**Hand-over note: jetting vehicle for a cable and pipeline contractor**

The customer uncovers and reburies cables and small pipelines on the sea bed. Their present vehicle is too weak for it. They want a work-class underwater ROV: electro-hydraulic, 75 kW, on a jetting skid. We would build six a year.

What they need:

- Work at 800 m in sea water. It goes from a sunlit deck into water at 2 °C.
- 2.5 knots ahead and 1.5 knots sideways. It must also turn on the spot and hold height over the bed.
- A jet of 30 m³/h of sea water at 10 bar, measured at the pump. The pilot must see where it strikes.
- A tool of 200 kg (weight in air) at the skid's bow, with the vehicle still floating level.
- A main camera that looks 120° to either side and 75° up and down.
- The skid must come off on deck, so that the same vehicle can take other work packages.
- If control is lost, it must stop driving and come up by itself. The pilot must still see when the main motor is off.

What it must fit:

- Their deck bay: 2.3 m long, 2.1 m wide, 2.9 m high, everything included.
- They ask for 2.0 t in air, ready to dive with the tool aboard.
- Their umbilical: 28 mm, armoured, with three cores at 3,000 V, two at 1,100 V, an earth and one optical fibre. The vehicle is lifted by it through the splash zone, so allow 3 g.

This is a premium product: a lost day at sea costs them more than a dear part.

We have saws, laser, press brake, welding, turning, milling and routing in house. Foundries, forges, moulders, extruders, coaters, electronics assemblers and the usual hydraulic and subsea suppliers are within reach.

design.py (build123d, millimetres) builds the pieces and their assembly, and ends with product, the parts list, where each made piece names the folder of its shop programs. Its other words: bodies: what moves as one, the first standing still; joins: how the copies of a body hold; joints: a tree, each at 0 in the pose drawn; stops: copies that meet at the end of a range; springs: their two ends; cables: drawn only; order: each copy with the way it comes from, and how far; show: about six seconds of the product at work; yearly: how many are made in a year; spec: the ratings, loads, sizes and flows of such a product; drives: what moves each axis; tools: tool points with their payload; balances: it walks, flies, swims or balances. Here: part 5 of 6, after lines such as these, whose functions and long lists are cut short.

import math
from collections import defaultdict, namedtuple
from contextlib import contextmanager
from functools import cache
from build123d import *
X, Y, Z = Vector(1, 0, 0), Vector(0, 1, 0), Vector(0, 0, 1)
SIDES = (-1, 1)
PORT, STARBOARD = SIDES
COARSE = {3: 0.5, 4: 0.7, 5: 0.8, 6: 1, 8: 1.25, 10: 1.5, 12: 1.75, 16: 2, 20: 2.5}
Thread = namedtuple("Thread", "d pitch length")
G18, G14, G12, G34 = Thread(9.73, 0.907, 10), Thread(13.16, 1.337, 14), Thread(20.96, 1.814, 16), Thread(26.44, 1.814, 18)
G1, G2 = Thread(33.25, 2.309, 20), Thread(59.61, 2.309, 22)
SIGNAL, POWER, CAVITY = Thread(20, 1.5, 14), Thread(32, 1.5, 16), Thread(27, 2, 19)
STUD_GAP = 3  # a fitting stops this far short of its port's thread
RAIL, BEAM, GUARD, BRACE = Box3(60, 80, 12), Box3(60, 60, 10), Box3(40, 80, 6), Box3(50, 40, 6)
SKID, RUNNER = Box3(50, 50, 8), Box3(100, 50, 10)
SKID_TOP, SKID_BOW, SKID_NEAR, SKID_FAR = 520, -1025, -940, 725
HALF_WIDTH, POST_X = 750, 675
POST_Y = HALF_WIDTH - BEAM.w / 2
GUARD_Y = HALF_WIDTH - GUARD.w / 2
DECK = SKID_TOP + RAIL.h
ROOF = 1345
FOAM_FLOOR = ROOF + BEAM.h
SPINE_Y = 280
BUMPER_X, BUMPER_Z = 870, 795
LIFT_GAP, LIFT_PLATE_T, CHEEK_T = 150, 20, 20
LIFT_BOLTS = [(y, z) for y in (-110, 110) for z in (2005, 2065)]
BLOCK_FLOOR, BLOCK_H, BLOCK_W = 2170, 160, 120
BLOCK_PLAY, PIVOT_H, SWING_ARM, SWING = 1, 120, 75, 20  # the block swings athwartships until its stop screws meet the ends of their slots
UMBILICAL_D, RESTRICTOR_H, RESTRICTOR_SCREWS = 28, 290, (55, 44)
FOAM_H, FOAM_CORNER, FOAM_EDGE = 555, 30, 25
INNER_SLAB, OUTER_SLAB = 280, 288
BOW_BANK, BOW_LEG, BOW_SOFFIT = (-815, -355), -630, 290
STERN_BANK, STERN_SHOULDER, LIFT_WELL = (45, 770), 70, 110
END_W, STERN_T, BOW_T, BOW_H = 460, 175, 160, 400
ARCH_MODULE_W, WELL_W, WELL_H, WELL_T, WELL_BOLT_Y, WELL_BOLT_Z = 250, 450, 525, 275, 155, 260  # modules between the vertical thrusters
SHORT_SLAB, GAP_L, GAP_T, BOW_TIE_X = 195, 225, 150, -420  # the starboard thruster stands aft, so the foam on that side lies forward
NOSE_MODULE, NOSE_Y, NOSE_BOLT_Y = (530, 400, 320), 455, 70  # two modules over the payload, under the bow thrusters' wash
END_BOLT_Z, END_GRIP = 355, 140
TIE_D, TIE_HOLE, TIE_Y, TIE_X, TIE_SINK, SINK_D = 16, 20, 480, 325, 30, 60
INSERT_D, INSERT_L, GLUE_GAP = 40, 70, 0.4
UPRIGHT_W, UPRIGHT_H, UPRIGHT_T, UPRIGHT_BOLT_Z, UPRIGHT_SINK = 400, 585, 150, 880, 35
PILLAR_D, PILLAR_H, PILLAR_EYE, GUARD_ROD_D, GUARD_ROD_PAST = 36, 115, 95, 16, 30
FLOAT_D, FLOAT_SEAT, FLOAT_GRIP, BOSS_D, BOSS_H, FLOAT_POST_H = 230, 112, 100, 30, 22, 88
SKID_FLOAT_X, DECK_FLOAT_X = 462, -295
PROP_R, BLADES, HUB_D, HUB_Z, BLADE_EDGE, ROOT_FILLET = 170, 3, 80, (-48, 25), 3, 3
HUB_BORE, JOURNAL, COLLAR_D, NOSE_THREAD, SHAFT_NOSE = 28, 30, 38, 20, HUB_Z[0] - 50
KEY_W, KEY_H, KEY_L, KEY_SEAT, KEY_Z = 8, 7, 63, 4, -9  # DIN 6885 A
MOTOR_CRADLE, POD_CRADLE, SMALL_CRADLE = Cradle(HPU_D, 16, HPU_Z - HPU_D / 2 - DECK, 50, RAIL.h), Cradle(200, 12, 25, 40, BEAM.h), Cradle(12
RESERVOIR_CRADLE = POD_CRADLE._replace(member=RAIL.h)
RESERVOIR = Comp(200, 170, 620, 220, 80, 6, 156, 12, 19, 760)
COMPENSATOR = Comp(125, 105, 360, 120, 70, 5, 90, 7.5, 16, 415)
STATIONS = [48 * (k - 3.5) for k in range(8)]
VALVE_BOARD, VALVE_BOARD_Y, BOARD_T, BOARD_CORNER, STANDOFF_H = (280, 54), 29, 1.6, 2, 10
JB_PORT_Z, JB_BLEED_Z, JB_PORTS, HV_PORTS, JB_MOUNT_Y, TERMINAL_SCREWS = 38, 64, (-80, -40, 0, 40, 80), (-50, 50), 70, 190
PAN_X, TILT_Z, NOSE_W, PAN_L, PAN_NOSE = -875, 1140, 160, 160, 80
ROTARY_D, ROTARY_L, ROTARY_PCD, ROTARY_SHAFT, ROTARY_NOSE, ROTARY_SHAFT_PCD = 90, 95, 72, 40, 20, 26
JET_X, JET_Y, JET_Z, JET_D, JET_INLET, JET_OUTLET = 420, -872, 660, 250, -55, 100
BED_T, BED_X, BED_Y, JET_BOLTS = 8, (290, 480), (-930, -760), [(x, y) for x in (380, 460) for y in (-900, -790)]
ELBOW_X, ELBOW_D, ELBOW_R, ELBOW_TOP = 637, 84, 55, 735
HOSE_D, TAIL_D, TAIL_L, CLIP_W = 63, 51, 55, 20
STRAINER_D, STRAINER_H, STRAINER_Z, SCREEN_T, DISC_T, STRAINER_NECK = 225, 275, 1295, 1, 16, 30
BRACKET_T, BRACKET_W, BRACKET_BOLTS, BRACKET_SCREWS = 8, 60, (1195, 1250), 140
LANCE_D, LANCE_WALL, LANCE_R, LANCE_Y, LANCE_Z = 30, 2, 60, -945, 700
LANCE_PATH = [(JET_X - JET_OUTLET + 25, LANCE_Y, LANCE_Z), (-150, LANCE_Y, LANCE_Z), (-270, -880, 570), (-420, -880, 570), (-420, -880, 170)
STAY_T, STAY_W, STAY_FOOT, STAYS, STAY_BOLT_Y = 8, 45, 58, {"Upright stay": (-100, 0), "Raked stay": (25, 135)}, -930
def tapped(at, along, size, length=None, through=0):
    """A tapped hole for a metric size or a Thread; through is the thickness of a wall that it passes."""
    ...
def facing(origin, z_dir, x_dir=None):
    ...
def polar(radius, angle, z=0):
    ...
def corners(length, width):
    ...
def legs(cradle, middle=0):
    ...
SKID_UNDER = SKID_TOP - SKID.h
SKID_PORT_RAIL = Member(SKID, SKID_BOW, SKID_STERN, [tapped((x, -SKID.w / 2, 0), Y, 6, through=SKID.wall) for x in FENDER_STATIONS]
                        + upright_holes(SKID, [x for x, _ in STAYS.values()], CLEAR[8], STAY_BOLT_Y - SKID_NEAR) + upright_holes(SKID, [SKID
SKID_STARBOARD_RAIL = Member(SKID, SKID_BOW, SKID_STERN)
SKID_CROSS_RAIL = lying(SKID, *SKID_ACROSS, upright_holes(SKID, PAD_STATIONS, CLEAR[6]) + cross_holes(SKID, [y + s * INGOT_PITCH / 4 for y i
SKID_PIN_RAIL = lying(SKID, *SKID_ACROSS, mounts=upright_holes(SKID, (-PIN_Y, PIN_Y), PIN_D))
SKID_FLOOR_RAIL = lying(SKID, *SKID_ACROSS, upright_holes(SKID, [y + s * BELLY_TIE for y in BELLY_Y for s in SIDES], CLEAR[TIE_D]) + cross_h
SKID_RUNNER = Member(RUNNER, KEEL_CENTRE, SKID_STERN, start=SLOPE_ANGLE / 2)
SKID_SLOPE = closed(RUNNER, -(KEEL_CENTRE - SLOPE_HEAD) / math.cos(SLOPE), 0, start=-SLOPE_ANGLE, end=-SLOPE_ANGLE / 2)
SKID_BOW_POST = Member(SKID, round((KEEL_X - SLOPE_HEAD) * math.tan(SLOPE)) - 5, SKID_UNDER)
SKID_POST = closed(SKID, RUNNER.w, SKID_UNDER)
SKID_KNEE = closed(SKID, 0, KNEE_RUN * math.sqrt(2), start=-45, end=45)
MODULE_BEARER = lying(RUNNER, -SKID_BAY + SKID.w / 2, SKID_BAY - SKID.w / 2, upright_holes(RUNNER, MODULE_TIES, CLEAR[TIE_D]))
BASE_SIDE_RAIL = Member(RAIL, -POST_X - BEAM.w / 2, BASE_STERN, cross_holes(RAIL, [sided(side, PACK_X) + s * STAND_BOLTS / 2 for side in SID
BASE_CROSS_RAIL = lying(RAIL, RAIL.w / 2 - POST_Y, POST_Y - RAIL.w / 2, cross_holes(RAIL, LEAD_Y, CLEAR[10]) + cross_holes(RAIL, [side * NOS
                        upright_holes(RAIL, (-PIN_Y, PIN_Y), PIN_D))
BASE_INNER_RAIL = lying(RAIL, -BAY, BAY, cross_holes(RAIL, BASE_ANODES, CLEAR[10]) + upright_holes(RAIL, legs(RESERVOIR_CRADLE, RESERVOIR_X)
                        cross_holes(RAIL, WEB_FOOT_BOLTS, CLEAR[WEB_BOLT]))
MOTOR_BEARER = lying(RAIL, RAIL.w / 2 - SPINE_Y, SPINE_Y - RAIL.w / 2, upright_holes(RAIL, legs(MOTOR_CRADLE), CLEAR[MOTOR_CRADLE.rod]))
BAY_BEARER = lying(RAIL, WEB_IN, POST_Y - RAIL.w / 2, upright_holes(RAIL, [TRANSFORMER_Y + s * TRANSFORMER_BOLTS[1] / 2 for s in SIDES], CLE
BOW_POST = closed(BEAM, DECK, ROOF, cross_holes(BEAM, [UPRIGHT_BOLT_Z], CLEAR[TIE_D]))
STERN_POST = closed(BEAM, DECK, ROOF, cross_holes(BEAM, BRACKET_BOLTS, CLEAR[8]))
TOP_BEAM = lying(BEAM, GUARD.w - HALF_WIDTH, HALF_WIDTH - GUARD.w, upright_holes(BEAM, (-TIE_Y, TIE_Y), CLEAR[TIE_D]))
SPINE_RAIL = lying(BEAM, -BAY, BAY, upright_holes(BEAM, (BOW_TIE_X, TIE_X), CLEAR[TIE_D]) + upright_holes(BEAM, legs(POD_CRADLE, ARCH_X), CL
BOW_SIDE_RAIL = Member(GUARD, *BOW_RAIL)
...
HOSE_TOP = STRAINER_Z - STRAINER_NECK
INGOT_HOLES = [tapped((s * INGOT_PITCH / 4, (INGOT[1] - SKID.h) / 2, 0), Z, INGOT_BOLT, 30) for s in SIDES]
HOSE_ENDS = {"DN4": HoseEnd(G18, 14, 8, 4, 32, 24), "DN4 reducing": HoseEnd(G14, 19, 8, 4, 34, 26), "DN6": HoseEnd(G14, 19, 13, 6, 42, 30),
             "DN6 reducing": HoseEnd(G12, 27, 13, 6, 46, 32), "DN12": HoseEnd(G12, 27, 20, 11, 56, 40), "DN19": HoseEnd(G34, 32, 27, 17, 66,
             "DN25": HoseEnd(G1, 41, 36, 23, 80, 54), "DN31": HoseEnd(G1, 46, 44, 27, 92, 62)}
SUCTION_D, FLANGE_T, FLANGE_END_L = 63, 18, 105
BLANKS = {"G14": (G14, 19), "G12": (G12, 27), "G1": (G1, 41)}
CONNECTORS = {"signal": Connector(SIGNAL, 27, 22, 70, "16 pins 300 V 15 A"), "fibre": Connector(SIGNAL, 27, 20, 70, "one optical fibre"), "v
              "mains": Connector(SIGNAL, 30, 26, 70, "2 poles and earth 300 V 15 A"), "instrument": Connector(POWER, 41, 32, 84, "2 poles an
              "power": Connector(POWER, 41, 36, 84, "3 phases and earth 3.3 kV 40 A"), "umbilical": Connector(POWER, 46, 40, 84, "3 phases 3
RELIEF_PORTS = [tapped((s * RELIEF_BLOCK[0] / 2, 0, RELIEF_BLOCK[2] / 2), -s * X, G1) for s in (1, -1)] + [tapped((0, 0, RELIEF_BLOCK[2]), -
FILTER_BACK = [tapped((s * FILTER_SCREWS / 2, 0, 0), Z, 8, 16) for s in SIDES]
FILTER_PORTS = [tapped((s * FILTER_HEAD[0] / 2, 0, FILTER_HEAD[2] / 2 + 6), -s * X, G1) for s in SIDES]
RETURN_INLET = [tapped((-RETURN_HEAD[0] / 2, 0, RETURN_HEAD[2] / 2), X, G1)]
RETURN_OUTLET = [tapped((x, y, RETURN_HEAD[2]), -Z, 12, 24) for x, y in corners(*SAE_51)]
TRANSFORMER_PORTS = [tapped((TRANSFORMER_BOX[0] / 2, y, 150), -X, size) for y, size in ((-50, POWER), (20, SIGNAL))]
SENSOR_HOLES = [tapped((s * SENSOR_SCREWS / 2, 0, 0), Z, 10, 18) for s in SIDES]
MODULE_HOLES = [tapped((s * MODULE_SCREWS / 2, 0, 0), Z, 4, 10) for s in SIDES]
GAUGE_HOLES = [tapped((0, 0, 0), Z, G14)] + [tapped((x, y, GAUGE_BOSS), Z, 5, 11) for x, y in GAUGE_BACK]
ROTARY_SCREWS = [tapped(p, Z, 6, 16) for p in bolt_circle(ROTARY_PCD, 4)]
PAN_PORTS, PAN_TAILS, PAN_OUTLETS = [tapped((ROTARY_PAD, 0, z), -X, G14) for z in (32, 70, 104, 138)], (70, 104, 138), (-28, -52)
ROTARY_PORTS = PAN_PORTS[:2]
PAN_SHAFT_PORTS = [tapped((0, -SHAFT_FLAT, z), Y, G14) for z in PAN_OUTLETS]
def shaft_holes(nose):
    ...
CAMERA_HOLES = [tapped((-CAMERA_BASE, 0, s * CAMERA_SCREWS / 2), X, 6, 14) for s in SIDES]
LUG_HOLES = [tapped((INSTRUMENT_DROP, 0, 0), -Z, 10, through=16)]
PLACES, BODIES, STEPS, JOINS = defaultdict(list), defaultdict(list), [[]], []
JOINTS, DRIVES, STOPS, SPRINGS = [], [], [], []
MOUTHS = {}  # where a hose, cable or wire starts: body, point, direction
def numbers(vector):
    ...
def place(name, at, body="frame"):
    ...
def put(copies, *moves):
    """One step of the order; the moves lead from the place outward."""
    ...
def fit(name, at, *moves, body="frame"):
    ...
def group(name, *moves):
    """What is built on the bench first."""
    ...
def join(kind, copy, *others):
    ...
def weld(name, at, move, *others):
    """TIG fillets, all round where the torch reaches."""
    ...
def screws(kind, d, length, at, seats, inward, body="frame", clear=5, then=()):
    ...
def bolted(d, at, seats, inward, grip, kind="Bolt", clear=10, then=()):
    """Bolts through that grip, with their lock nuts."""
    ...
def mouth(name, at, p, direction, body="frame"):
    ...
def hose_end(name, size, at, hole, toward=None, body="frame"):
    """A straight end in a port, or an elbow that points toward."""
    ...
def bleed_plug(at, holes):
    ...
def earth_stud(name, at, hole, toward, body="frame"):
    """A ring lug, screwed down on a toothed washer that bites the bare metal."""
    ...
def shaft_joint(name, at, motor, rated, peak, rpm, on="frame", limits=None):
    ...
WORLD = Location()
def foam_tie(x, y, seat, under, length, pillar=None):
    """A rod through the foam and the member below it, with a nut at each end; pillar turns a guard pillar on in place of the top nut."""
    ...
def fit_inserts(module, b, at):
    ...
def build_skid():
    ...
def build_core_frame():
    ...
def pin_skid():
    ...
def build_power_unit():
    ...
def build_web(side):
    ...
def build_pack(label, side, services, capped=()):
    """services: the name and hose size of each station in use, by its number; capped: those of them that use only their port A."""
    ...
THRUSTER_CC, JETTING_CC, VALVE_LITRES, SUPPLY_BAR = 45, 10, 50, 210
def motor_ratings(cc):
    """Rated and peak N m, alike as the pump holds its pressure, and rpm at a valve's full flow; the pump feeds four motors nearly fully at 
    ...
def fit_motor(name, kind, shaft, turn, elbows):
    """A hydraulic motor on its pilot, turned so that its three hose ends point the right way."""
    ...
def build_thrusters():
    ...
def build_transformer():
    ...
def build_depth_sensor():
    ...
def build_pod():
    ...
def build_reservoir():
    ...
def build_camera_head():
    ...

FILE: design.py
def build_lift_point():
    block, name, cheeks = Pos(0, 0, BLOCK_FLOOR), "termination", []
    for s in SIDES:
        face = s * (LIFT_GAP / 2 + CHEEK_T)
        at = facing((s * LIFT_GAP / 2, 0, 0), s * X, s * Y)
        with group(f"cheek {len(cheeks) + 1}", s * X * 50):
            cheeks.append(fit("Lift cheek", at))
            join("press", fit("Trunnion bush", at * Pos(0, PIVOT_Z), s * X * (CHEEK_T + 5)), cheeks[-1])
        bolted(16, WORLD, [(face, y, z) for y, z in LIFT_BOLTS], -s * X, CHEEK_T + LIFT_PLATE_T)
    with group(name, -Y * 300):
        fit("Termination block", block, body=name)
        with group("armour socket", -Z * (ARMOUR_DEPTH + 10)):
            socket = fit("Armour socket", block, body=name)
            join("glue", fit("Armour potting", block, body=name), socket)
            STEPS[-1][-1]["in_place"] = "poured"
        screws("Set screw", 10, 20, block, [BLOCK_LOCK[0].at - Y * 0.15], -Y, name)
        fit("Bend restrictor", block * Pos(0, 0, BLOCK_H), Z * 30, body=name)
        screws("Cap screw", 8, 30, block, [h.at + Z * 14 for h in BLOCK_TOP_HOLES], -Z, name)
    for s, pivot, swing in zip(SIDES, BLOCK_SIDE_HOLES[::2], BLOCK_SIDE_HOLES[1::2]):
        seat = block * facing(pivot.at, s * X)
        fit("Trunnion", seat, s * X * (TRUNNION_L + 5), body=name)
        fit("Trunnion washer", seat * Pos(0, 0, TRUNNION_L), s * X * 10, body=name)
        screws("Bolt", 20, 65, seat, [(0, 0, TRUNNION_L + TRUNNION_WASHER_T)], -Z, name)
        stop, = screws("Cap screw", SWING_SCREW, 20, block, [swing.at], -s * X, name, 25)
    JOINTS.append({"name": name, "type": "hinge", "on": "frame", "moves": name, "at": [0, 0, PIVOT_Z], "axis": [1, 0, 0], "range": [-SWING, SWING], "holds_by": "load"})
    STOPS.extend({"joint": name, "at": s * SWING, "between": [stop, cheeks[1]]} for s in SIDES)
    mouth("armour", block, (0, 0, ARMOUR_DEPTH - ARMOUR_L), -Z, name)
    mouth("armour tail", block, (-(UMBILICAL_D + ARMOUR_CONE[1]) / 4, 0, ARMOUR_DEPTH - ARMOUR_L), -Z, name)
    for label, on_block, on_frame, s in zip(("lower", "upper"), BLOCK_EARTH, GUSSET_EARTH, SIDES):
        earth_stud(f"{label} block earth", block, on_block, s * Z, name)
        earth_stud(f"{label} frame earth", PLACES["Lift gusset"][-1], on_frame, s * Y)


def build_jetting_package():
    at, name = facing((JET_X, JET_Y, JET_Z), -X, Z), "jetting pump"
    with group(name, Z * 20, -Y * 300):
        put([place("Jetting pump", at), place("Jetting pump impeller", at, name)])
        motor = fit_motor(name, "Jetting", at, 225, True)
        hose_end("jetting pump coupling", "DN4", at, JET_FEED_HOLES[0], X + Y)
        bleed_plug(at, JET_BLEED_HOLES)
    screws("Cap screw", 10, 20, WORLD, [(x, y, SKID_TOP) for x, y in JET_BOLTS], Z)
    shaft_joint(name, at, motor, *motor_ratings(JETTING_CC))
    strainer = Pos(POST_X, JET_Y, STRAINER_Z)
    fit("Strainer bracket", strainer, -Y * 50)
    bolted(8, WORLD, [(POST_X, -HALF_WIDTH - BRACKET_T, z) for z in BRACKET_BOLTS], Y, BRACKET_T + BEAM.w)
    with group("suction line", X * 300):
        hose = fit("Suction hose", Pos(ELBOW_X, JET_Y, ELBOW_TOP))
        clips = [fit("Hose clip", Pos(ELBOW_X, JET_Y, ELBOW_TOP + 15) * Rot(0, 0, 90), -Z * 50), fit("Hose clip", Pos(POST_X, JET_Y, HOSE_TOP - 15 - CLIP_W), Z * 50)]
        fit("Suction elbow", facing((JET_X - JET_INLET, JET_Y, JET_Z), X, Z), -Z * (TAIL_L + 10))
    with group("strainer", Z * 120):
        fit("Strainer base", strainer)
        fit("Strainer screen", strainer, Z * 30)
        lid = strainer * Pos(0, 0, STRAINER_H - DISC_T)
        fit("Strainer lid", lid, Z * 30)
        for angle in SCREEN_ANGLES:
            screws("Button screw", 5, 12, strainer, [polar(STRAINER_D / 2, angle, z) for z in SCREEN_SCREWS], -polar(1, angle))
    screws("Cap screw", 8, 25, strainer, [h.at - Z * BRACKET_T for h in STRAINER_BRACKET_HOLES], Z)
    join("clamp", hose, *clips)


def build_lance():
    with group("lance", -X * 30, Z * 450):
        lance = fit("Jetting lance", WORLD)
        weld("Jet nozzle", Pos(LANCE_PATH[-1]), -Z * 30, lance)
        for name, (x, _) in STAYS.items():
            weld(name, Pos(x, LANCE_Y - LANCE_D / 2, SKID_TOP), -Y * 80, lance)
    bolted(8, WORLD, [(x, STAY_BOLT_Y, SKID_UNDER) for x, _ in STAYS.values()], Z, SKID.h + STAY_T)


def build_bank(end, face, outward, block, block_z):
    with group(f"{end} bank".lower(), Z * 600):
        slabs, edge = [], -OUTER_SLAB_Y - OUTER_SLAB / 2
        for name, s in BANK_SLABS[end].items():
            slabs.append(fit(f"{end} {name} slab", Pos(0, edge + s.thickness / 2, FOAM_FLOOR), *([Y * 50] if slabs else [])))
            join("glue", slabs[-1], *slabs[-2:-1])
            edge += s.thickness
        if end == "Bow":
            for k in range(2):
                join("glue", fit("Arch module", Pos(0, INNER_SLAB / 2 - ARCH_MODULE_W * (k + 0.5), FOAM_FLOOR), -Z * 300), *slabs[2 - k:4 - k])
            join("glue", fit("Gap module", facing((BOW_BANK[1] + GAP_L / 2, edge - OUTER_SLAB, FOAM_FLOOR), -Y, X), X * 320), *slabs[-2:])
        for slab, y in zip(slabs[::2], (-END_W, 0, END_W)):
            join("glue", fit("Foam insert", facing((face, y, FOAM_FLOOR + END_BOLT_Z), -outward), outward * (INSERT_L + 10)), slab)
    for y in (-END_W, 0, END_W):
        at = facing((face, y, block_z), outward, Y * outward.X)
        fit(block, at, outward * 200)
        seat = Vector(0, FOAM_FLOOR + END_BOLT_Z - block_z, END_GRIP)
        fit("Foam washer", at * Pos(seat), outward * 50)
        screws("Bolt", TIE_D, 180, at, [seat + Z * WASHER_T], -Z)


def build_well_module():
    at = facing((-LIFT_GAP / 2, 0, FOAM_FLOOR), -X, -Y)
    with group("well module", -X * 5, Z * 750):
        fit_inserts(fit("Well module", at), WELL_BLOCK, at)
    screws("Bolt", TIE_D, 55, at, [(*centre, -LIFT_PLATE_T) for centre in WELL_BLOCK.inserts], Z)

def build_buoyancy():
    for side, label in zip(SIDES, ("port", "starboard")):
        at = facing((-POST_X - RAIL.w / 2, side * NOSE_Y, SKID_TOP), -X, -Y)
        with group(f"{label} nose module", -X * 350):
            fit_inserts(fit("Nose module", at), NOSE_BLOCK, at)
        screws("Bolt", TIE_D, 100, at, [(*centre, -RAIL.w) for centre in NOSE_BLOCK.inserts], Z)
    build_bank("Bow", BOW_BANK[0], -X, "Bow block", FOAM_FLOOR + FOAM_H - BOW_H)
    build_bank("Stern", STERN_BANK[1], X, "Stern block", FOAM_FLOOR)
    seat, run = FOAM_FLOOR + FOAM_H - TIE_SINK, (GUARD_ROD_ENDS[1] - GUARD_ROD_ENDS[0]).normalized()
    for x, y in [*corners(2 * POST_X, 2 * TIE_Y), (TIE_X, -SPINE_Y), (BOW_TIE_X, SPINE_Y)]:
        foam_tie(x, y, seat, ROOF, 635, run if Vector(x, y) in GUARD_ROD_ENDS else None)
    eye = seat + WASHER_T + PILLAR_EYE
    fit("Guard rod", facing(GUARD_ROD_ENDS[0] + Z * eye - run * GUARD_ROD_PAST, run), -run * (GUARD_ROD_L + 10))
    screws("Set screw", 6, 12, WORLD, [end + Z * (eye + GUARD_ROD_D / 2 + 12) for end in GUARD_ROD_ENDS], -Z)
    module = facing((-POST_X, -HALF_WIDTH, SKID_TOP), -Y, X)
    fit("Upright module", module, Z * 5, -Y * 300)
    seat = Vector(0, UPRIGHT_BOLT_Z - SKID_TOP, UPRIGHT_T - UPRIGHT_SINK)
    fit("Foam washer", module * Pos(seat), -Y * 50)
    bolted(TIE_D, module, [seat + Z * WASHER_T], -Z, WASHER_T + seat.Z + BEAM.w)
    bumper = BUMPER_Z + GUARD.h / 2 + BOSS_H
    for x, y, z in ((SKID_FLOAT_X, SKID_NEAR, RUNNER.w + BOSS_H), (DECK_FLOAT_X, -POST_Y, DECK + FLOAT_POST_H), (BUMPER_X, -GUARD_Y, bumper), (BUMPER_X, GUARD_Y, bumper)):
        with group(f"float {len(PLACES['Float']) + 1}", Z * 25, Y * math.copysign(300, y)):
            fit("Float", Pos(x, y, z + FLOAT_SEAT - 12))
            screws("Cap screw", 12, 120, WORLD, [(x, y, z + FLOAT_GRIP)], -Z, clear=FLOAT_D / 2)


with group("skid"):
    build_skid()
with group("core frame", Z * 100):
    build_core_frame()
pin_skid()
build_power_unit()
build_reservoir()
for vehicle_side in SIDES:
    build_web(vehicle_side)
build_pack("tool pack", PORT, {0: ("pan", "DN6 reducing"), 1: ("tilt", "DN6 reducing"), 2: ("jetting pump", "DN12")})
THRUSTER_STATIONS = {k + 1: (f"{name} thruster", "DN12") for k, name in enumerate(("port bow", "starboard bow", "port vertical", "starboard vertical", "starboard stern", "port stern"))}
build_pack("thruster pack", STARBOARD, {0: ("pump pilot", "DN6 reducing"), **THRUSTER_STATIONS}, capped=[0])
build_transformer()
build_depth_sensor()
build_jetting_package()
build_lance()
build_thrusters()
build_pod()
build_camera_head()
build_well_module()
build_lift_point()
build_buoyancy()


# ---------------------------------------------------------------- hoses and cables, tied to one another and to the frame

CABLES = []
# Hoses are ISO 18752 for 350 bar, the return and the suction SAE 100R4; their least bend radii are 150 (DN25, DN31), 190 (DN51), 120 (DN19), 90 (DN12) and 50 (DN6).
RETURN, MAIN, FEED, SERVICE, DRAIN, BLEED = (HOSE_ENDS[size].hose for size in ("DN31", "DN25", "DN19", "DN12", "DN6", "DN4"))
SHEATH, WIRE, COIL_LEAD, EARTH = "black rubber", "#77756a plastic", "#c8742c plastic", "#6f9a2e plastic"
WIDEST_BEND, LEAST_LEAD = 8, 15  # in diameters, and no cable bends tighter than 3; the straight at a mouth
UMBILICAL_RISE = 300


def lay(d, start, end, leads, *corners, finish=SHEATH):
    """It leaves each mouth straight for its lead (one lead and none, if the two meet in one bend), and rounds each corner as widely as there is room."""
    (first, a, out), (last, b, back) = MOUTHS[start], MOUTHS[end]
    points = [a, a + out * leads[0], *map(Vector, corners), *([b + back * leads[1]] if leads[1] else []), b]
    runs = [q - p for p, q in zip(points, points[1:])]
    angles = [0, *(u.get_angle(v) for u, v in zip(runs, runs[1:])), 0]
    setbacks = [math.tan(math.radians(angle) / 2) for angle in angles]
    room = [(run.length - (d / 2 if 0 < k < len(runs) - 1 else min(d, LEAST_LEAD))) / (setbacks[k] + setbacks[k + 1]) for k, run in enumerate(runs)]
    through = [[first, numbers(a), numbers(out)]]
    for k in range(1, len(runs)):
        radius, ahead, steps = min(WIDEST_BEND * d, *room[k - 1:k + 1]), runs[k - 1].normalized(), math.ceil(angles[k] / 50)
        inward = ahead.cross(runs[k]).cross(ahead).normalized()
        centre = points[k] - ahead * radius * setbacks[k] + inward * radius
        for turn in (polar(1, angles[k] * n / steps) for n in range(steps + 1)):
            through.append([last, numbers(centre + (ahead * turn.Y - inward * turn.X) * radius), numbers(ahead * turn.X + inward * turn.Y)])
    CABLES.append({"d": d, "finish": finish, "through": [*through, [last, numbers(b), numbers(-back)]]})


# The pump's 178 L/min: at 6 m/s past the relief valve and through the filter to both packs, at 4 m/s back to the return filter, at 1.5 m/s to the inlet, which the reservoir keeps charged
lay(MAIN, "pump outlet", "filter in", (85, 90), (-460, 105, 1215), (-45, 110, 1185))
lay(MAIN, "filter out", "tool pack aft pressure", (45, 140), (105, -275, 885))
lay(MAIN, "tool pack fore pressure", "thruster pack fore pressure", (30, 90), (-170, 5, 705), (-240, 380, 760))
lay(MAIN, "relief", "tool pack fore tank", (90, 45), (-120, -325, 725))
lay(MAIN, "tool pack aft tank", "thruster pack aft tank", (40, 45), (290, 0, 595))
lay(RETURN, "thruster pack fore tank", "return filter in", (120, 50), (200, 150, 1080))
lay(SUCTION_D, "return filter out", "pump suction", (365, 35), (-295, -20, 1260))
lay(FEED, "reservoir 1", "pump top-up", (120, 65), (-190, 10, 1040), (70, -25, 1090), (-85, -305, 910))
lay(DRAIN, "gauge port", "gauge", (55, 50))
lay(DRAIN, "pump pilot valve A", "pump pilot", (45, 310))

# A and B from each valve to its motor or actuator
lay(SERVICE, "port bow thruster valve A", "port bow thruster A", (45, 135), (-245, 355, 705))
lay(SERVICE, "port bow thruster valve B", "port bow thruster B", (50, 70), (-350, 280, 860))
lay(SERVICE, "starboard bow thruster valve A", "starboard bow thruster A", (105, 120), (-260, 300, 795))
lay(SERVICE, "starboard bow thruster valve B", "starboard bow thruster B", (85, 95), (-395, 330, 960))
lay(SERVICE, "port vertical thruster valve A", "port vertical thruster A", (40, 165), (-65, 250, 870), (20, -165, 1730))
lay(SERVICE, "port vertical thruster valve B", "port vertical thruster B", (215, 175), (20, -180, 1700))
lay(SERVICE, "starboard vertical thruster valve A", "starboard vertical thruster A", (140, 1085), (10, 435, 1015), (-10, 520, 1705))
lay(SERVICE, "starboard vertical thruster valve B", "starboard vertical thruster B", (205, 1035), (-80, 445, 1010))
lay(SERVICE, "starboard stern thruster valve A", "starboard stern thruster A", (70, 75), (200, 290, 805))
lay(SERVICE, "starboard stern thruster valve B", "starboard stern thruster B", (100, 90), (355, 355, 1040))
lay(SERVICE, "port stern thruster valve A", "port stern thruster A", (75, 40), (255, 315, 790), (430, 125, 960))
lay(SERVICE, "port stern thruster valve B", "port stern thruster B", (90, 35), (130, 355, 805), (235, 300, 795), (410, 115, 945), (595, -140, 1085))
lay(SERVICE, "jetting pump valve A", "jetting pump A", (290, 135), (345, -810, 855))
lay(SERVICE, "jetting pump valve B", "jetting pump B", (215, 215), (120, -785, 1095))
lay(DRAIN, "pan valve A", "pan A", (100, 230), (-155, -775, 855), (-480, -250, 1045), (-560, -65, 1200), (-595, 40, 1255), (-670, 210, 1285))
lay(DRAIN, "pan valve B", "pan B", (115, 55), (-170, -785, 875), (-450, -325, 995), (-500, -135, 1085), (-565, 5, 1185), (-655, 215, 1310))
lay(DRAIN, "tilt valve A", "union A", (95, 40), (-115, -785, 825), (-405, -355, 1025), (-630, 110, 1250), (-775, 255, 1345))
lay(DRAIN, "tilt valve B", "union B", (105, 40), (-105, -790, 850), (-470, -210, 1070), (-705, 220, 1295), (-875, 280, 1345))

# Case drains: the motors' by the port line block to the reservoir, the pump's by a hose of its own
lay(DRAIN, "port bow thruster drain", "port block 1", (60, 55), (-475, -295, 990))
lay(DRAIN, "starboard bow thruster drain", "port block 2", (30, 40), (-400, -330, 1055))
lay(DRAIN, "port vertical thruster drain", "port block 3", (75, 35), (-285, -505, 1820), (-350, -365, 1690), (-300, -330, 1075))
lay(DRAIN, "starboard vertical thruster drain", "port block 4", (135, 135), (150, 295, 1655), (150, 225, 1355), (145, 125, 1190), (70, -295, 785))
lay(SERVICE, "pump drain", "reservoir 2", (65, 135), (-250, -195, 840))
lay(DRAIN, "jetting pump drain", "port block 5", (25, 55), (120, -765, 810), (15, -705, 985), (-15, -670, 985), (-85, -555, 980), (-110, -510, 975))
lay(DRAIN, "starboard stern thruster drain", "port block 6", (30, 175), (240, 15, 1030), (100, -205, 895), (15, -365, 840))
lay(DRAIN, "port stern thruster drain", "port block 7", (110, 60), (170, -425, 985))
lay(SERVICE, "port block end", "reservoir 3", (50, 205), (-330, -430, 625))

# Compensated oil, in three circuits, each with a fill coupling that the open starboard side gives room to: the thrusters' bearings and the jetting pump's coupling, at the line block;
# the packs and the junction box, at the thruster pack's cover; the electric motor and its termination box, at that box's lid
lay(BLEED, "starboard block 1", "starboard stern thruster bearings", (70, 55))
lay(BLEED, "starboard block 2", "starboard vertical thruster bearings", (90, 20), (280, 605, 1035), (370, 705, 1515))
lay(BLEED, "starboard block 3", "port stern thruster bearings", (40, 25), (285, 320, 800), (475, 65, 970))
lay(BLEED, "starboard block 4", "jetting pump coupling", (25, 30), (220, 35, 620))
lay(BLEED, "starboard block 5", "port vertical thruster bearings", (65, 150), (25, 320, 745), (-220, 10, 980), (-385, -250, 1210), (-420, -535, 1465))
lay(BLEED, "starboard block 6", "port bow thruster bearings", (70, 30), (20, 345, 755), (-365, 30, 960), (-485, -175, 1025))
lay(BLEED, "starboard block 7", "starboard bow thruster bearings", (115, 60), (-170, 375, 800))
lay(BLEED, "starboard compensator 1 1", "starboard block 8", (50, 20), (-110, 205, 905), (5, 355, 755), (80, 430, 755))
lay(BLEED, "port compensator 1 1", "junction box oil", (35, 35), (-310, -165, 1245), (-405, -320, 1095), (-375, -335, 1070), (-285, -330, 1040))
lay(BLEED, "port compensator 1 2", "tool pack oil", (55, 40), (-415, -310, 1075))
lay(BLEED, "tool pack oil on", "thruster pack oil", (25, 15), (-400, -315, 915), (-430, 165, 890))
lay(BLEED, "port compensator 2 1", "motor oil", (45, 45))
lay(BLEED, "port compensator 2 2", "starboard compensator 2 1", (65, 10), (200, 130, 1290))
lay(BLEED, "starboard compensator 2 2", "termination box oil", (65, 45), (430, 340, 1150))

# The camera head's lines start at the pan shaft and turn with it; only the camera's cable flexes, as it tilts
lay(DRAIN, "pan shaft A", "tilt A", (70, 80))
lay(DRAIN, "pan shaft B", "tilt B", (70, 80))
lay(8, "tilt feedback", "pan shaft feedback", (35, 50), (-875, 200, 1040), (-875, 200, 1315))
lay(8, "zoom camera", "pan shaft video", (70, 100))
lay(8, "zoom camera outlet", "head lamp", (40, 40), (-790, -90, 1075), (-790, 40, 1050))

# Umbilical, power and signals in the sea
CABLES.append({"d": UMBILICAL_D, "finish": "#6b6b68 steel", "through": [["termination", [0, 0, BLOCK_FLOOR + z], [0, 0, -1]] for z in (BLOCK_H + RESTRICTOR_H + UMBILICAL_RISE, ARMOUR_DEPTH - ARMOUR_L)]})
lay(20, "armour", "termination box 4", (210, 35), (-40, 420, 1710))
lay(20, "termination box 1", "motor supply", (30, 200), (-185, 485, 345))
lay(14, "termination box 2", "transformer in", (130, 1100), (430, 360, 740))
lay(10, "termination box 3", "pod 1", (40, 70), (330, 345, 1355))
lay(12, "transformer out", "pod 4", (95, 50), (690, 550, 930), (695, 620, 1185))
lay(12, "pod 2", "thruster pack signal", (15, 40), (490, 470, 1515), (385, 625, 1355), (340, 670, 1295))
lay(12, "pod 3", "tool pack signal", (95, 30), (465, 370, 1365), (440, -560, 900))
lay(14, "pod 5", "junction box 10", (80, 65), (435, 425, 1330), (365, -340, 1335))
lay(8, "pod 6", "depth sensor", (140, 60), (615, 660, 1300), (760, 660, 1130))
lay(10, "junction box 6", "lamp 1", (135, 50), (-240, -175, 1635), (-360, -375, 1380), (-510, -490, 1355), (-685, -605, 1330))
lay(10, "junction box 7", "lamp 2", (35, 40), (-65, -375, 1345), (-695, -345, 1330))
lay(10, "junction box 8", "lamp 3", (35, 20), (-150, -275, 1510), (-310, -280, 1485), (-365, -365, 1345), (-705, -200, 1325), (-730, -125, 1385), (-875, 105, 1410))
lay(10, "junction box 9", "lamp 4", (30, 25), (-180, -265, 1595), (-365, -220, 1340), (-705, 240, 1335))
lay(8, "junction box 5", "sonar", (80, 30), (-305, 30, 1095))
lay(8, "junction box 2", "slip ring feedback", (40, 20), (0, -240, 890), (-250, -160, 1005), (-755, -200, 1360), (-825, -165, 1405))
lay(10, "pod 7", "slip ring video", (90, 35), (410, 305, 1325), (-10, 220, 1300), (-865, -140, 1340))
lay(10, "pod 8", "pilot camera", (70, 55), (425, 285, 1300), (235, 145, 1320), (-275, -160, 1305), (-685, -415, 1325))
lay(10, "pod 9", "nozzle camera", (60, 20), (440, 430, 1570), (340, 230, 1400), (225, 95, 1220), (-175, -245, 845), (-530, -665, 520))
lay(8, "nozzle camera outlet", "nozzle lamp", (15, 370), (-625, -695, 435))
lay(8, "junction box 1", "pan feedback", (45, 25), (-385, -335, 960), (-525, -200, 1120), (-730, -210, 1360))

# Earth leads of 10 mm2: from the umbilical's earth core to the termination box, from there to its lid and to the frame, and on across the pivot to the block and a tail of the armour's wires
lay(6, "earth terminal", "floor earth", (30, 30), finish=EARTH)
lay(6, "lower box earth", "lid earth", (90, 10), (-170, 405, 1030), finish=EARTH)
lay(6, "upper box earth", "lower frame earth", (10, 15), (-160, 365, 1225), (-60, 380, 1350), finish=EARTH)
lay(6, "upper block earth", "upper frame earth", (50, 70), (35, 150, 2350), (10, 235, 2235), finish=EARTH)
lay(6, "armour tail", "lower block earth", (30, 140), finish=EARTH)

# The sensors' bus, in two strings from the junction box
lay(8, "junction box 3", "pressure sensor in", (15, 20), (25, -405, 815))
lay(8, "pressure sensor out", "reservoir level in", (30, 25), (-410, -330, 725))
lay(8, "reservoir level out", "port compensator 1 level in", (40, 50), (-395, -295, 1155), (-305, -300, 1270))
lay(8, "port compensator 1 level out", "starboard compensator 1 level in", (125, 50), (-345, 185, 1355))
lay(8, "junction box 4", "port compensator 2 level in", (50, 55), (85, -300, 905), (180, -300, 1265))
lay(8, "port compensator 2 level out", "starboard compensator 2 level in", (20, 40), (190, 120, 1295), (170, 235, 1325))
lay(8, "starboard compensator 2 level out", "motor sensor in", (80, 25), (80, 165, 1130))

# Wires in the pod, the boxes and the packs
lay(5, "pod 2 pins", "board thruster pack", (16, 24), finish=WIRE)
lay(5, "pod 3 pins", "board tool pack", (22, 22), finish=WIRE)
lay(6, "pod 5 pins", "board lamps", (30, 26), finish=WIRE)
lay(4, "pod 5 lower pins", "board junction box", (26, 16), (446, 288, 1552), (478, 262, 1540), finish=WIRE)
lay(4, "pod 6 pins", "board depth sensor", (22, 28), (510, 256, 1560), finish=WIRE)
lay(7, "power supply", "board supply", (32, 44), finish=WIRE)
lay(4, "board multiplexer", "multiplexer", (6, 168), finish=WIRE)
lay(4, "board gyro compass", "gyro compass", (34, 46), finish=WIRE)
lay(6, "pod 4 pins", "power supply feed", (8, 26), (560, 38, 1558), finish=WIRE)
lay(3, "pod 1 pins", "multiplexer feed", (16, 8), (476, 234, 1536), (544, 26, 1558), finish=WIRE)
lay(3, "pod 5 upper pins", "multiplexer sonar", (26, 14), (434, 218, 1550), finish=WIRE)
lay(4, "pod 7 pins", "multiplexer zoom", (6, 16), (528, 252, 1570), finish=WIRE)
lay(4, "pod 8 pins", "multiplexer pilot", (78, 8), (488, 22, 1568), finish=WIRE)
lay(4, "pod 9 pins", "multiplexer nozzle", (18, 26), finish=WIRE)
lay(4, "pod 7 lower pins", "board zoom camera", (6, 16), (524, 304, 1556), finish=WIRE)
lay(3, "pod 8 lower pins", "board pilot camera", (6, 14), (566, 316, 1556), (562, 288, 1546), (572, 278, 1516), (570, 258, 1522), (542, 174, 1530), finish=WIRE)
lay(4, "pod 9 lower pins", "board nozzle camera", (6, 12), (552, 260, 1588), finish=WIRE)
lay(3, "water probe", "board water probe", (16, 14), (552, 284, 1504), finish=WIRE)
for box, wire, ports in (("junction box", 6, JB_PORTS), ("termination box", 10, HV_PORTS)):
    for n in range(1, 2 * len(ports) + 1):
        lay(wire, f"{box} {n} pins", f"{box} {n} terminal", (22, 22), finish=WIRE)
for pack in ("tool pack", "thruster pack"):
    lay(5, f"{pack} signal pins", f"{pack} board", (45, 22), finish=WIRE)
    for n in range(1, len(STATIONS) + 1):
        lay(4, f"{pack} valve {n}", f"{pack} output {n}", (40, 20), finish=COIL_LEAD)

# ---------------------------------------------------------------- materials, finishes and bought units

def threads(holes):
    return [{"male": False, "d": h.major, "pitch": h.pitch, "from": numbers(h.at), "to": numbers(h.at + h.along * h.thread)} for h in holes if h.major]


def male(d, pitch, start, end):
    return [{"male": True, "d": d, "pitch": pitch, "from": numbers(Vector(start)), "to": numbers(Vector(end))}]


def studded(thread):
    return male(thread.d, thread.pitch, (0, 0, 0), (0, 0, STUD_GAP - thread.length))


def made(material, finish, *names):
    return {name: {"folder": name.lower().replace(" ", "_"), "material": material, "finish": finish} for name in names}


def bought(what, material, finish, grams, listed=()):
    return {"bought": what, "material": material, "finish": finish, "grams": grams, **({"threads": list(listed)} if listed else {})}


ALUMINIUM, SHEET, CASTING, STAINLESS, ACETAL = "aluminium 6061-T6", "aluminium 5052-H32", "aluminium A356", "stainless steel 316", "acetal (POM)"
BRIGHT, STEEL, ANODISED, BLACK, YELLOW, BEIGE = "aluminium", "stainless steel", "#3a3830 anodised aluminium", "#1c1c1a plastic", "#ffd21a paint", "#c9b68e paint"
DARK = "#262624 paint"
MEMBERS = {"Skid port rail": SKID_PORT_RAIL, "Skid starboard rail": SKID_STARBOARD_RAIL, "Skid cross rail": SKID_CROSS_RAIL, "Skid pin rail": SKID_PIN_RAIL, "Skid floor rail": SKID_FLOOR_RAIL,
           "Skid runner": SKID_RUNNER, "Skid slope": SKID_SLOPE, "Skid bow post": SKID_BOW_POST, "Skid post": SKID_POST, "Skid knee": SKID_KNEE, "Module bearer": MODULE_BEARER,
           "Base side rail": BASE_SIDE_RAIL, "Base cross rail": BASE_CROSS_RAIL, "Base inner rail": BASE_INNER_RAIL, "Motor bearer": MOTOR_BEARER, "Bay bearer": BAY_BEARER, "Bow post": BOW_POST,
           "Stern post": STERN_POST, "Top beam": TOP_BEAM, "Spine rail": SPINE_RAIL, "Bow side rail": BOW_SIDE_RAIL, "Stern side rail": STERN_SIDE_RAIL, "Bow step": BOW_STEP, "Bow stub": BOW_STUB,
           "Light bar": LIGHT_BAR, "Bumper stub": BUMPER_STUB, "Bumper bar": BUMPER_BAR, "Bumper brace": BUMPER_BRACE, "Filter stub": FILTER_STUB}
PIECES = {
    **made(ALUMINIUM, BRIGHT, *MEMBERS, "Thruster gusset", "Thruster bracket", "Nose plate", "Lift plate", "Lift gusset", "Filter plate", "Camera arm", "Pump bed", "Float boss", "Float post", "Foam insert"),
    **made(ALUMINIUM, ANODISED, "Port web", "Starboard web", "Seal retainer", "Motor guard", "Bell housing", "Manifold", "Pack cover", "Gauge arm", "Junction box", "Termination box", "Termination lid",
           "Pod tube", "Pod blank cap", "Pod connector cap", "Reservoir tube", "Reservoir oil cap", "Reservoir sea cap", "Compensator tube", "Compensator oil cap", "Compensator sea cap",
           "Reservoir piston", "Compensator piston"),
    **made(SHEET, ANODISED, "Pan yoke", "Camera cradle", "Pack stand"),
    **made(SHEET, BRIGHT, "Pod tray"),
    **made(CASTING, DARK, "Spider", "Propeller"),
    **made(STAINLESS, STEEL, "Termination block", "Skid pin", "Guard pillar", "Guard rod", "Propeller shaft", "Motor strap", "Pod strap", "Reservoir strap", "Small strap", "Jetting lance", "Jet nozzle",
           "Upright stay", "Raked stay", "Line block", "Trunnion", "Reservoir rod", "Compensator rod"),
    **made(STAINLESS, "chrome", "Seal sleeve"),
    **made(ALUMINIUM, DARK, "Lift cheek", "Propeller cap"),
    **made(STAINLESS, DARK, "Strainer bracket"),
    **made(STAINLESS, BEIGE, "Strainer screen"),
    **made(STAINLESS, STEEL, "Reservoir spring", "Compensator spring"),
    **made("alloy steel 42CrMo4", "blackened steel", "Pump coupling"),
    **made("foam", YELLOW, "Bow port slab", "Bow starboard slab", "Bow inner slab", "Bow centre slab", "Stern port slab", "Stern starboard slab", "Stern inner slab", "Stern centre slab", "Bow block",
           "Stern block", "Upright module", "Small skid module", "Large skid module", "Bow full slab", "Stern short slab", "Gap module"),
    **made("foam", DARK, "Belly module", "Keel module", "Arch module", "Well module", "Keel wing", "Chin slab", "Nose module"),
    **made("HDPE", BLACK, "Duct", "Motor saddle", "Pod saddle", "Small saddle"),
    **made("HDPE", "#dc9a4c plastic", "Fender", "Wear pad"),
    **made(ACETAL, BLACK, "Reservoir stop", "Compensator stop"),
    **made("phenolic laminate", "#5a3a22 plastic", "Trunnion bush"),
    **made("PVC", "#c9b68e plastic", "Strainer lid", "Strainer base"),
    **made("acrylic", "clear", "Pack lid", "Box lid"),
    **made("rubber NBR", "black rubber", "Pack gasket", "Box gasket"),
    **made("FR4", "green", "Control board", "Valve board"),
}
NUT_END = 40  # thread on each leg of a U-bolt
PLANNED = {
    "Skid port rail": threads(SKID_PORT_RAIL.holes), "Float boss": threads(float_hole(BOSS_H)), "Float post": threads(float_hole(FLOAT_POST_H)), "Foam insert": threads(INSERT_HOLES),
    "Termination block": threads(BLOCK_TOP_HOLES + BLOCK_SIDE_HOLES + BLOCK_LOCK + BLOCK_EARTH), "Guard pillar": threads(PILLAR_SOCKET + PILLAR_HOLES),
    "Skid pin": male(PIN_THREAD, COARSE[PIN_THREAD], (0, 0, PIN_END), (0, 0, -PIN_GRIP)),
    "Spider": threads(SPIDER_HOLES), "Seal retainer": threads(GREASE_HOLES),
    "Propeller shaft": male(NOSE_THREAD, COARSE[NOSE_THREAD], (0, 0, SHAFT_NOSE), (0, 0, HUB_Z[0])), "Propeller cap": threads(CAP_HOLES + CAP_LOCK),
    "Pump coupling": threads(COUPLING_LOCK), "Bell housing": threads(BELL_HOLES),
    **{f"{name} strap": [t for x in legs(c) for t in male(c.rod, COARSE[c.rod], (x, -u_bolt_leg(c), 0), (x, NUT_END - u_bolt_leg(c), 0))]
       for name, c in (("Motor", MOTOR_CRADLE), ("Pod", POD_CRADLE), ("Reservoir", RESERVOIR_CRADLE), ("Small", SMALL_CRADLE))},
    **{f"{kind} {name}": threads(holes) for kind, c in (("Reservoir", RESERVOIR), ("Compensator", COMPENSATOR))
       for name, holes in (("tube", comp_tube_holes(c)), ("oil cap", oil_cap_holes(c)), ("stop", STOP_HOLES), ("piston", PISTON_HOLES), ("rod", rod_holes(c)))},
    "Manifold": threads(MANIFOLD_HOLES), "Pack cover": threads(COVER_PORTS), "Pack lid": threads(LID_BLEED), "Line block": threads(LINE_FACE + LINE_ENDS + LINE_BACK),
    "Junction box": threads(BOX_TOP + BOX_FLOOR + BOX_BACK + BOX_BLEED_HOLES + JUNCTION_PORTS), "Termination box": threads(BOX_TOP + BOX_FLOOR + BOX_BACK + BOX_BLEED_HOLES + TERMINATION_PORTS + BOX_EARTH + FLOOR_EARTH),
    "Termination lid": threads(LID_EARTH + LID_FILL), "Lift gusset": threads(GUSSET_EARTH),
    "Pod tube": threads(POD_TUBE_HOLES), "Pod connector cap": threads(POD_FACE_HOLES), "Pod tray": threads(TRAY_TAPS),
    "Strainer lid": threads(DISC_HOLES), "Strainer base": threads(DISC_HOLES + STRAINER_BRACKET_HOLES),
}
for piece_name, planned in PLANNED.items():
    PIECES[piece_name]["threads"] = planned

STANDARDS = {"Cap screw": "ISO4762", "Button screw": "ISO7380", "Countersunk screw": "ISO10642", "Set screw": "ISO4026", "Bolt": "ISO4017", "Tie rod": "ROD", "Lock nut": "ISO7040"}
for piece_name in PLACES:  # all fasteners are A4, and those in tapped holes are set with threadlocker; all O-rings are nitrile
    kind, _, size = piece_name.rpartition(" ")
    if kind in STANDARDS:
        PIECES[piece_name] = {"bought": f"{STANDARDS[kind]} {size}", "material": STAINLESS, "finish": STEEL}
    elif kind == "O-ring":
        PIECES[piece_name] = {"bought": f"ORING {size}", "material": "rubber NBR", "finish": "black rubber"}

BEARING = "taper roller bearing 30206, 30 x 62 x 17.25"
MOTORS = {kind: f"axial piston hydraulic motor {cc} cc, 300 bar, ISO 3019-2 100 B4" for kind, cc in (("Thruster", THRUSTER_CC), ("Jetting", JETTING_CC))}
MOTOR_GRAMS = {"Thruster": 13000, "Jetting": 7000}  # without the shaft
E_MOTOR, PUMP = "oil-filled submersible induction motor 75 kW 3000 V 19 A 1780 rpm, drive end open to the bell housing", "swash-plate piston pump 100 cc, 280 bar, compensator set to 210, standby 21 bar with its load-sensing port X (G1/4) vented, SAE C, flanges SAE 2 and 1 1/4"
JET, ROTARY = "bare-shaft centrifugal sea water pump, 30 m3/h at 10 bar and 4750 rpm, taking 28 N m, for a hydraulic motor, with oil feed and bleed ports G1/8 and a 30 mm compression outlet", "hydraulic rotary vane actuator 40 N m at 210 bar with potentiometer"
PAN_UNIT = f"{ROTARY}, two-way rotary union and slip ring for a coax and 10 wires"
GAUGE, ZOOM, PILOT, LAMP = "liquid-filled pressure gauge 100, 0 to 400 bar, back entry G1/4", "subsea zoom camera 24 V 8 W with a lamp outlet", "subsea low-light camera 24 V 5 W", "subsea LED lamp 24 V 50 W"
NOZZLE_CAMERA, HEAD_LAMP = "subsea wide-angle camera 24 V 5 W with a lamp outlet", f"{LAMP} on a foot"
PIECES.update({
    "Washer": {"bought": "ISO7089 M20", "material": STAINLESS, "finish": STEEL},
    "Lid washer": {"bought": "ISO7089 M6", "material": STAINLESS, "finish": STEEL},
    "Bearing shim": bought("shim ring 50 x 62 x 1, steel, DIN 988", "steel", STEEL, 8),
    "Circlip": {**bought("bore circlip DIN 472 62 x 2, groove 65 x 2.15", "stainless spring steel 301", STEEL, 12), "flexible": True},

    "Bleed plug": bought("taper screw plug DIN906 R1/8, A4, hexagon socket 5", STAINLESS, STEEL, 4, male(G18.d, G18.pitch, (0, 0, 0), (0, 0, -BLEED_PLUG_L))),
    "Foam washer": bought("large washer ISO7093 M16, A4", STAINLESS, STEEL, 41),
    "Bonded seal": bought("bonded sealing washer M8, 8.7 x 14 x 1, A4 with nitrile lip", STAINLESS, STEEL, 1),
    "Rod washer": bought("large washer ISO7093 M10, A4", STAINLESS, STEEL, 12),
    "Trunnion washer": bought("large washer ISO7093 M20, A4", STAINLESS, STEEL, 78),
    "Toothed washer": bought("toothed lock washer DIN6797 A 6.4, A4", STAINLESS, STEEL, 0.3),
    "Earth lug": bought("sealed crimp ring lug M6 for 10 mm2, A4", STAINLESS, STEEL, 8),
    **{f"{kind} {name}": {**bought(f"{what}, for a bore of {c.bore}", "PTFE", "#4a4a48 plastic", round(c.bore / 25)), "flexible": True} for kind, c in (("Reservoir", RESERVOIR), ("Compensator", COMPENSATOR))
       for name, what in (("guide ring", "carbon-filled PTFE guide strip 4 x 1.55"), ("slipper seal", "PTFE slipper ring, energised by an O-ring of 4"), ("scraper ring", "split PTFE scraper ring"))},
    "Screw plug": bought("screw plug DIN908 G1/4 with nitrile seal, A4, 400 bar", STAINLESS, STEEL, 15, studded(G14)),
    "Vent valve": bought("relief check valve G1/4, opens to the sea at 1 bar", STAINLESS, STEEL, 60, studded(G14)),
    "Fill coupling": bought("self-sealing quick coupling nipple G1/4 with cap", STAINLESS, STEEL, 60, studded(G14)),
    "Flange end DN51": bought("crimped hose end DN51 with SAE 2 flange and its O-ring", STAINLESS, STEEL, 1500),
    "Level sensor": bought("subsea ultrasonic piston position sensor G1/4, RS-485, 24 V 0.3 W", STAINLESS, STEEL, 140, studded(G14)),
    "Pressure sensor": bought("subsea oil pressure and temperature sensor 400 bar G1/4, RS-485, 24 V 0.3 W", STAINLESS, STEEL, 140, studded(G14)),
    "Oil sensor": bought("subsea oil temperature and water-in-oil sensor G1/4, RS-485, 24 V 0.3 W", STAINLESS, STEEL, 140, studded(G14)),
    "Water probe": bought("two-pin water leak probe, 5 V, on an M6 stud", "PA6", BLACK, 5, male(6, COARSE[6], (0, 0, 0), (0, 0, -10))),
    "Pod anode": bought("zinc disc anode 50 x 20", "zinc", "zinc", 270),
    "Standoff": bought("brass board pillar M3, 10 high with a stud of 6, 5.5 across flats", "brass", "brass", 2, male(3, 0.5, (0, 0, 0), (0, 0, -6)) + threads([tapped((0, 0, STANDOFF_H), -Z, 3, 7)])),
    "Key": bought(f"parallel key DIN6885 A {KEY_W} x {KEY_H} x {KEY_L}, A4", STAINLESS, STEEL, 27),
    "Bearing cup": bought(BEARING, "bearing steel 100Cr6", "ground steel", 76),
    "Bearing cone": bought(BEARING, "bearing steel 100Cr6", "ground steel", 154),
    "Oil seal": bought("rotary shaft seal for pressure, 10 bar, 40 x 62 x 6, nbr", "rubber NBR", "black rubber", 25),
    "Sea seal": bought("rotary shaft seal 40 x 62 x 6, 10 bar, PTFE lip, stainless spring", "rubber FKM", "brown rubber", 25),
    **{f"{kind} motor": bought(unit, "aluminium and steel", DARK, MOTOR_GRAMS[kind], threads(MOTOR_PORTS)) for kind, unit in MOTORS.items()},
    **{f"{kind} motor shaft": bought(unit, "stainless steel 17-4 PH", "ground steel", 500) for kind, unit in MOTORS.items()},
    "Electric motor": bought(E_MOTOR, "aluminium, steel and copper", DARK, 300000, threads(HPU_HOLES)),
    "Electric motor shaft": bought(E_MOTOR, "steel", "ground steel", 3300),
    "Main pump": bought(PUMP, "cast iron", DARK, 58000, threads(PUMP_PORTS + PUMP_PILOT + PUMP_INLET + PUMP_OUTLET)),
    "Main pump shaft": bought(PUMP, "steel", "ground steel", 1600),
    "Jetting pump": bought(JET, STAINLESS, DARK, 23000, threads(JET_HOLES + JET_FOOT_HOLES + JET_FEED_HOLES + JET_BLEED_HOLES + [tapped((0, 0, JET_INLET), Z, G2)])),
    "Jetting pump impeller": bought(JET, STAINLESS, STEEL, 2200),
    "Suction elbow": bought("PVC union elbow G2 with hose tail 51", "PVC", "#b9b9b6 plastic", 1300, studded(G2)),
    "Suction hose": bought("helix-reinforced EPDM suction hose 51 x 63", "rubber EPDM", "#5f8f5a plastic", 700),
    "Hose clip": bought("heavy-duty hose clip 60 to 66, A4", STAINLESS, STEEL, 60),
    "Float": bought("centre-hole deep sea float 230, 1000 m", "ABS", "#e8602c plastic", 2700),
    "Bend restrictor": bought("bend restrictor for 28 mm umbilical", "polyurethane", "#6a7c9c plastic", 2400),
    "Armour socket": bought("conical spelter socket for 28 mm armoured umbilical, 200 kN", STAINLESS, STEEL, 3250),
    "Armour potting": bought("wire rope socketing resin", "polyester resin", "#8c8468 plastic", 330),
    "Anode": bought("bolt-on zinc anode 2.7 kg", "zinc", "zinc", 2700),
    "Trim weight": bought("bolt-on lead trim weight 12 kg", "lead", "dark grey paint", 12000),
    "Payload lead": bought("cast lead ballast ingot 24 kg with two cast-in A4 sockets M12", "lead", "dark grey paint", 24000, threads(INGOT_HOLES)),
    "Servo valve": bought("proportional 4/3 cartridge valve 50 L/min 350 bar, motor spool (centred: P shut, A and B open to T), M27 x 2, two coils 24 V 0.8 A", STAINLESS, STEEL, 700, studded(CAVITY)),
    "Fine valve": bought("proportional 4/3 cartridge valve 0.3 L/min 350 bar, closed centre, M27 x 2, two coils 24 V 0.8 A", STAINLESS, STEEL, 700, studded(CAVITY)),
    "Relief valve": bought("pump safety block on SAE 1 1/4 flange with its O-ring: relief valve 300 L/min set to 235 bar, body 350 bar", "steel", DARK, 3600, threads(RELIEF_PORTS)),
    "Filter": bought("in-line hydraulic filter 3 micron 200 L/min 350 bar with bypass, G1", "steel", DARK, 9500, threads(FILTER_BACK + FILTER_PORTS)),
    "Return filter": bought("in-line return filter 25 micron 250 L/min 25 bar with bypass and a shut-off that closes as the bowl comes off, G1 in, SAE 2 out", "aluminium", DARK, 4200, threads(FILTER_BACK + RETURN_INLET + RETURN_OUTLET)),
    "Transformer": bought("oil-filled subsea transformer 1100 V to 120 V, 2 kVA, fused on both sides, with its own diaphragm", "steel and copper", DARK, 35000, threads(TRANSFORMER_PORTS)),
    "Signal terminals": bought("terminal rail, 25 ways, 2.5 mm2, 24 A", "PA6", "#b8b39a plastic", 350),
    "Power terminals": bought("terminal rail, 7 ways, 3.3 kV 40 A, with earthing foot and fibre splice", "PA6", "#b8b39a plastic", 450),
    "Depth sensor": bought("subsea depth and temperature sensor unit with altimeter of 10 degrees beam, 24 V 3 W, 200 bar, RS-485, resolves 1 cm", "aluminium", "#8a7d5c paint", 2100, threads(SENSOR_HOLES)),
    "Multiplexer": bought("fibre-optic multiplexer 24 V 10 W, three video channels, two serial channels", "aluminium", BRIGHT, 450, threads(MODULE_HOLES)),
    "Gyro compass": bought("gyro compass and attitude unit 24 V 12 W", "aluminium", "blue paint", 1100, threads(MODULE_HOLES)),
    "Power supply": bought("enclosed power supply 120 V to 24 V 600 W, 25 A, with input fuse and earthed case", "steel", "zinc steel", 1300, threads(MODULE_HOLES)),
    "Gauge": bought(GAUGE, STAINLESS, STEEL, 750, threads(GAUGE_HOLES)),
    "Gauge dial": bought(GAUGE, "aluminium", "white paint", 30),
    "Rotary actuator": bought(ROTARY, "aluminium", DARK, 2100, threads(ROTARY_SCREWS + ROTARY_PORTS)),
    "Rotary actuator shaft": bought(ROTARY, STAINLESS, STEEL, 750, threads(shaft_holes(ROTARY_NOSE))),
    "Pan actuator": bought(PAN_UNIT, "aluminium", DARK, 3200, threads(ROTARY_SCREWS + PAN_PORTS)),
    "Pan actuator shaft": bought(PAN_UNIT, STAINLESS, STEEL, 1300, threads(shaft_holes(PAN_NOSE) + PAN_SHAFT_PORTS)),
    "Zoom camera": bought(ZOOM, "aluminium", DARK, 1500, threads(CAMERA_HOLES)),
    "Pilot camera": bought(PILOT, "aluminium", DARK, 750, threads(LUG_HOLES)),
    "Lamp": bought(LAMP, "aluminium", DARK, 750, threads(LUG_HOLES)),
    "Nozzle camera": bought(NOZZLE_CAMERA, "aluminium", DARK, 750, threads(LUG_HOLES)),
    "Head lamp": bought(HEAD_LAMP, "aluminium", DARK, 700, threads(CAMERA_HOLES)),
    **{f"{name} window": bought(unit, "glass", "clear", 45) for name, unit in (("Zoom camera", ZOOM), ("Pilot camera", PILOT), ("Lamp", LAMP), ("Nozzle camera", NOZZLE_CAMERA), ("Head lamp", HEAD_LAMP))},
    "Sonar": bought("scanning sonar 360 degrees, 250 m, 24 V 12 W", "aluminium", DARK, 2200, threads(LUG_HOLES)),
})
for size, end in HOSE_ENDS.items():
    for shape in ("end", "elbow"):
        if f"Hose {shape} {size}" in PLACES:
            PIECES[f"Hose {shape} {size}"] = bought(f"crimped swivel hose {shape} {size} with bonded seal, 350 bar", STAINLESS, STEEL, round(0.22 * end.flats ** 2), studded(end.thread))
for size, (thread, flats) in BLANKS.items():
    PIECES[f"Port plug {size}"] = bought(f"capped port adaptor G{'/'.join(size[1:])} with bonded seal", STAINLESS, STEEL, round(0.16 * flats ** 2), studded(thread))
for size, c in CONNECTORS.items():
    PIECES[f"Socket {size}"] = bought(f"keyed subsea bulkhead socket with hard-anodised shell, {c.rating}", "aluminium", ANODISED, round(0.06 * c.flats ** 2), studded(c.thread) + male(c.sleeve, 1.5, (0, 0, 10), (0, 0, 26)))
    PIECES[f"Plug {size}"] = bought(f"moulded subsea plug with locking sleeve, {c.rating}", "neoprene and acetal", BLACK, round(0.06 * c.flats ** 2), threads([tapped((0, 0, 10), Z, Thread(c.sleeve, 1.5, 16))]))

THRUSTERS = [joint["name"] for joint in JOINTS if joint["name"].endswith("thruster")]


def thrust(turns):
    """Turns of the port bow, starboard bow, port stern, starboard stern and the two vertical propellers; positive pushes toward the motor."""
    return {name: 360 * n for name, n in zip(THRUSTERS, turns)}


if __name__ == "__main__":
    assembly = Compound(children=[
        *[at * make_skid_runner() for at in PLACES["Skid runner"]],  # Skid runner
        *[at * make_skid_floor_rail() for at in PLACES["Skid floor rail"]],  # Skid floor rail
        *[at * make_module_bearer() for at in PLACES["Module bearer"]],  # Module bearer
        *[at * make_skid_slope() for at in PLACES["Skid slope"]],  # Skid slope
        *[at * make_skid_bow_post() for at in PLACES["Skid bow post"]],  # Skid bow post
        *[at * make_skid_post() for at in PLACES["Skid post"]],  # Skid post
        *[at * make_skid_knee() for at in PLACES["Skid knee"]],  # Skid knee
        *[at * make_skid_port_rail() for at in PLACES["Skid port rail"]],  # Skid port rail
        *[at * make_skid_starboard_rail() for at in PLACES["Skid starboard rail"]],  # Skid starboard rail
        *[at * make_skid_cross_rail() for at in PLACES["Skid cross rail"]],  # Skid cross rail
        *[at * make_skid_pin_rail() for at in PLACES["Skid pin rail"]],  # Skid pin rail
        *[at * make_pump_bed() for at in PLACES["Pump bed"]],  # Pump bed
        *[at * make_camera_arm() for at in PLACES["Camera arm"]],  # Camera arm
        *[at * make_float_boss() for at in PLACES["Float boss"]],  # Float boss
        *[at * make_fender() for at in PLACES["Fender"]],  # Fender
        *[at * make_wear_pad() for at in PLACES["Wear pad"]],  # Wear pad
        *[at * make_belly_module() for at in PLACES["Belly module"]],  # Belly module
        *[at * make_keel_module() for at in PLACES["Keel module"]],  # Keel module
        *[at * make_keel_wing() for at in PLACES["Keel wing"]],  # Keel wing
        *[at * make_chin_slab() for at in PLACES["Chin slab"]],  # Chin slab
        *[at * make_foam_insert() for at in PLACES["Foam insert"]],  # Foam insert
        *[at * make_small_skid_module() for at in PLACES["Small skid module"]],  # Small skid module
        *[at * make_large_skid_module() for at in PLACES["Large skid module"]],  # Large skid module
        *[at * make_base_side_rail() for at in PLACES["Base side rail"]],  # Base side rail
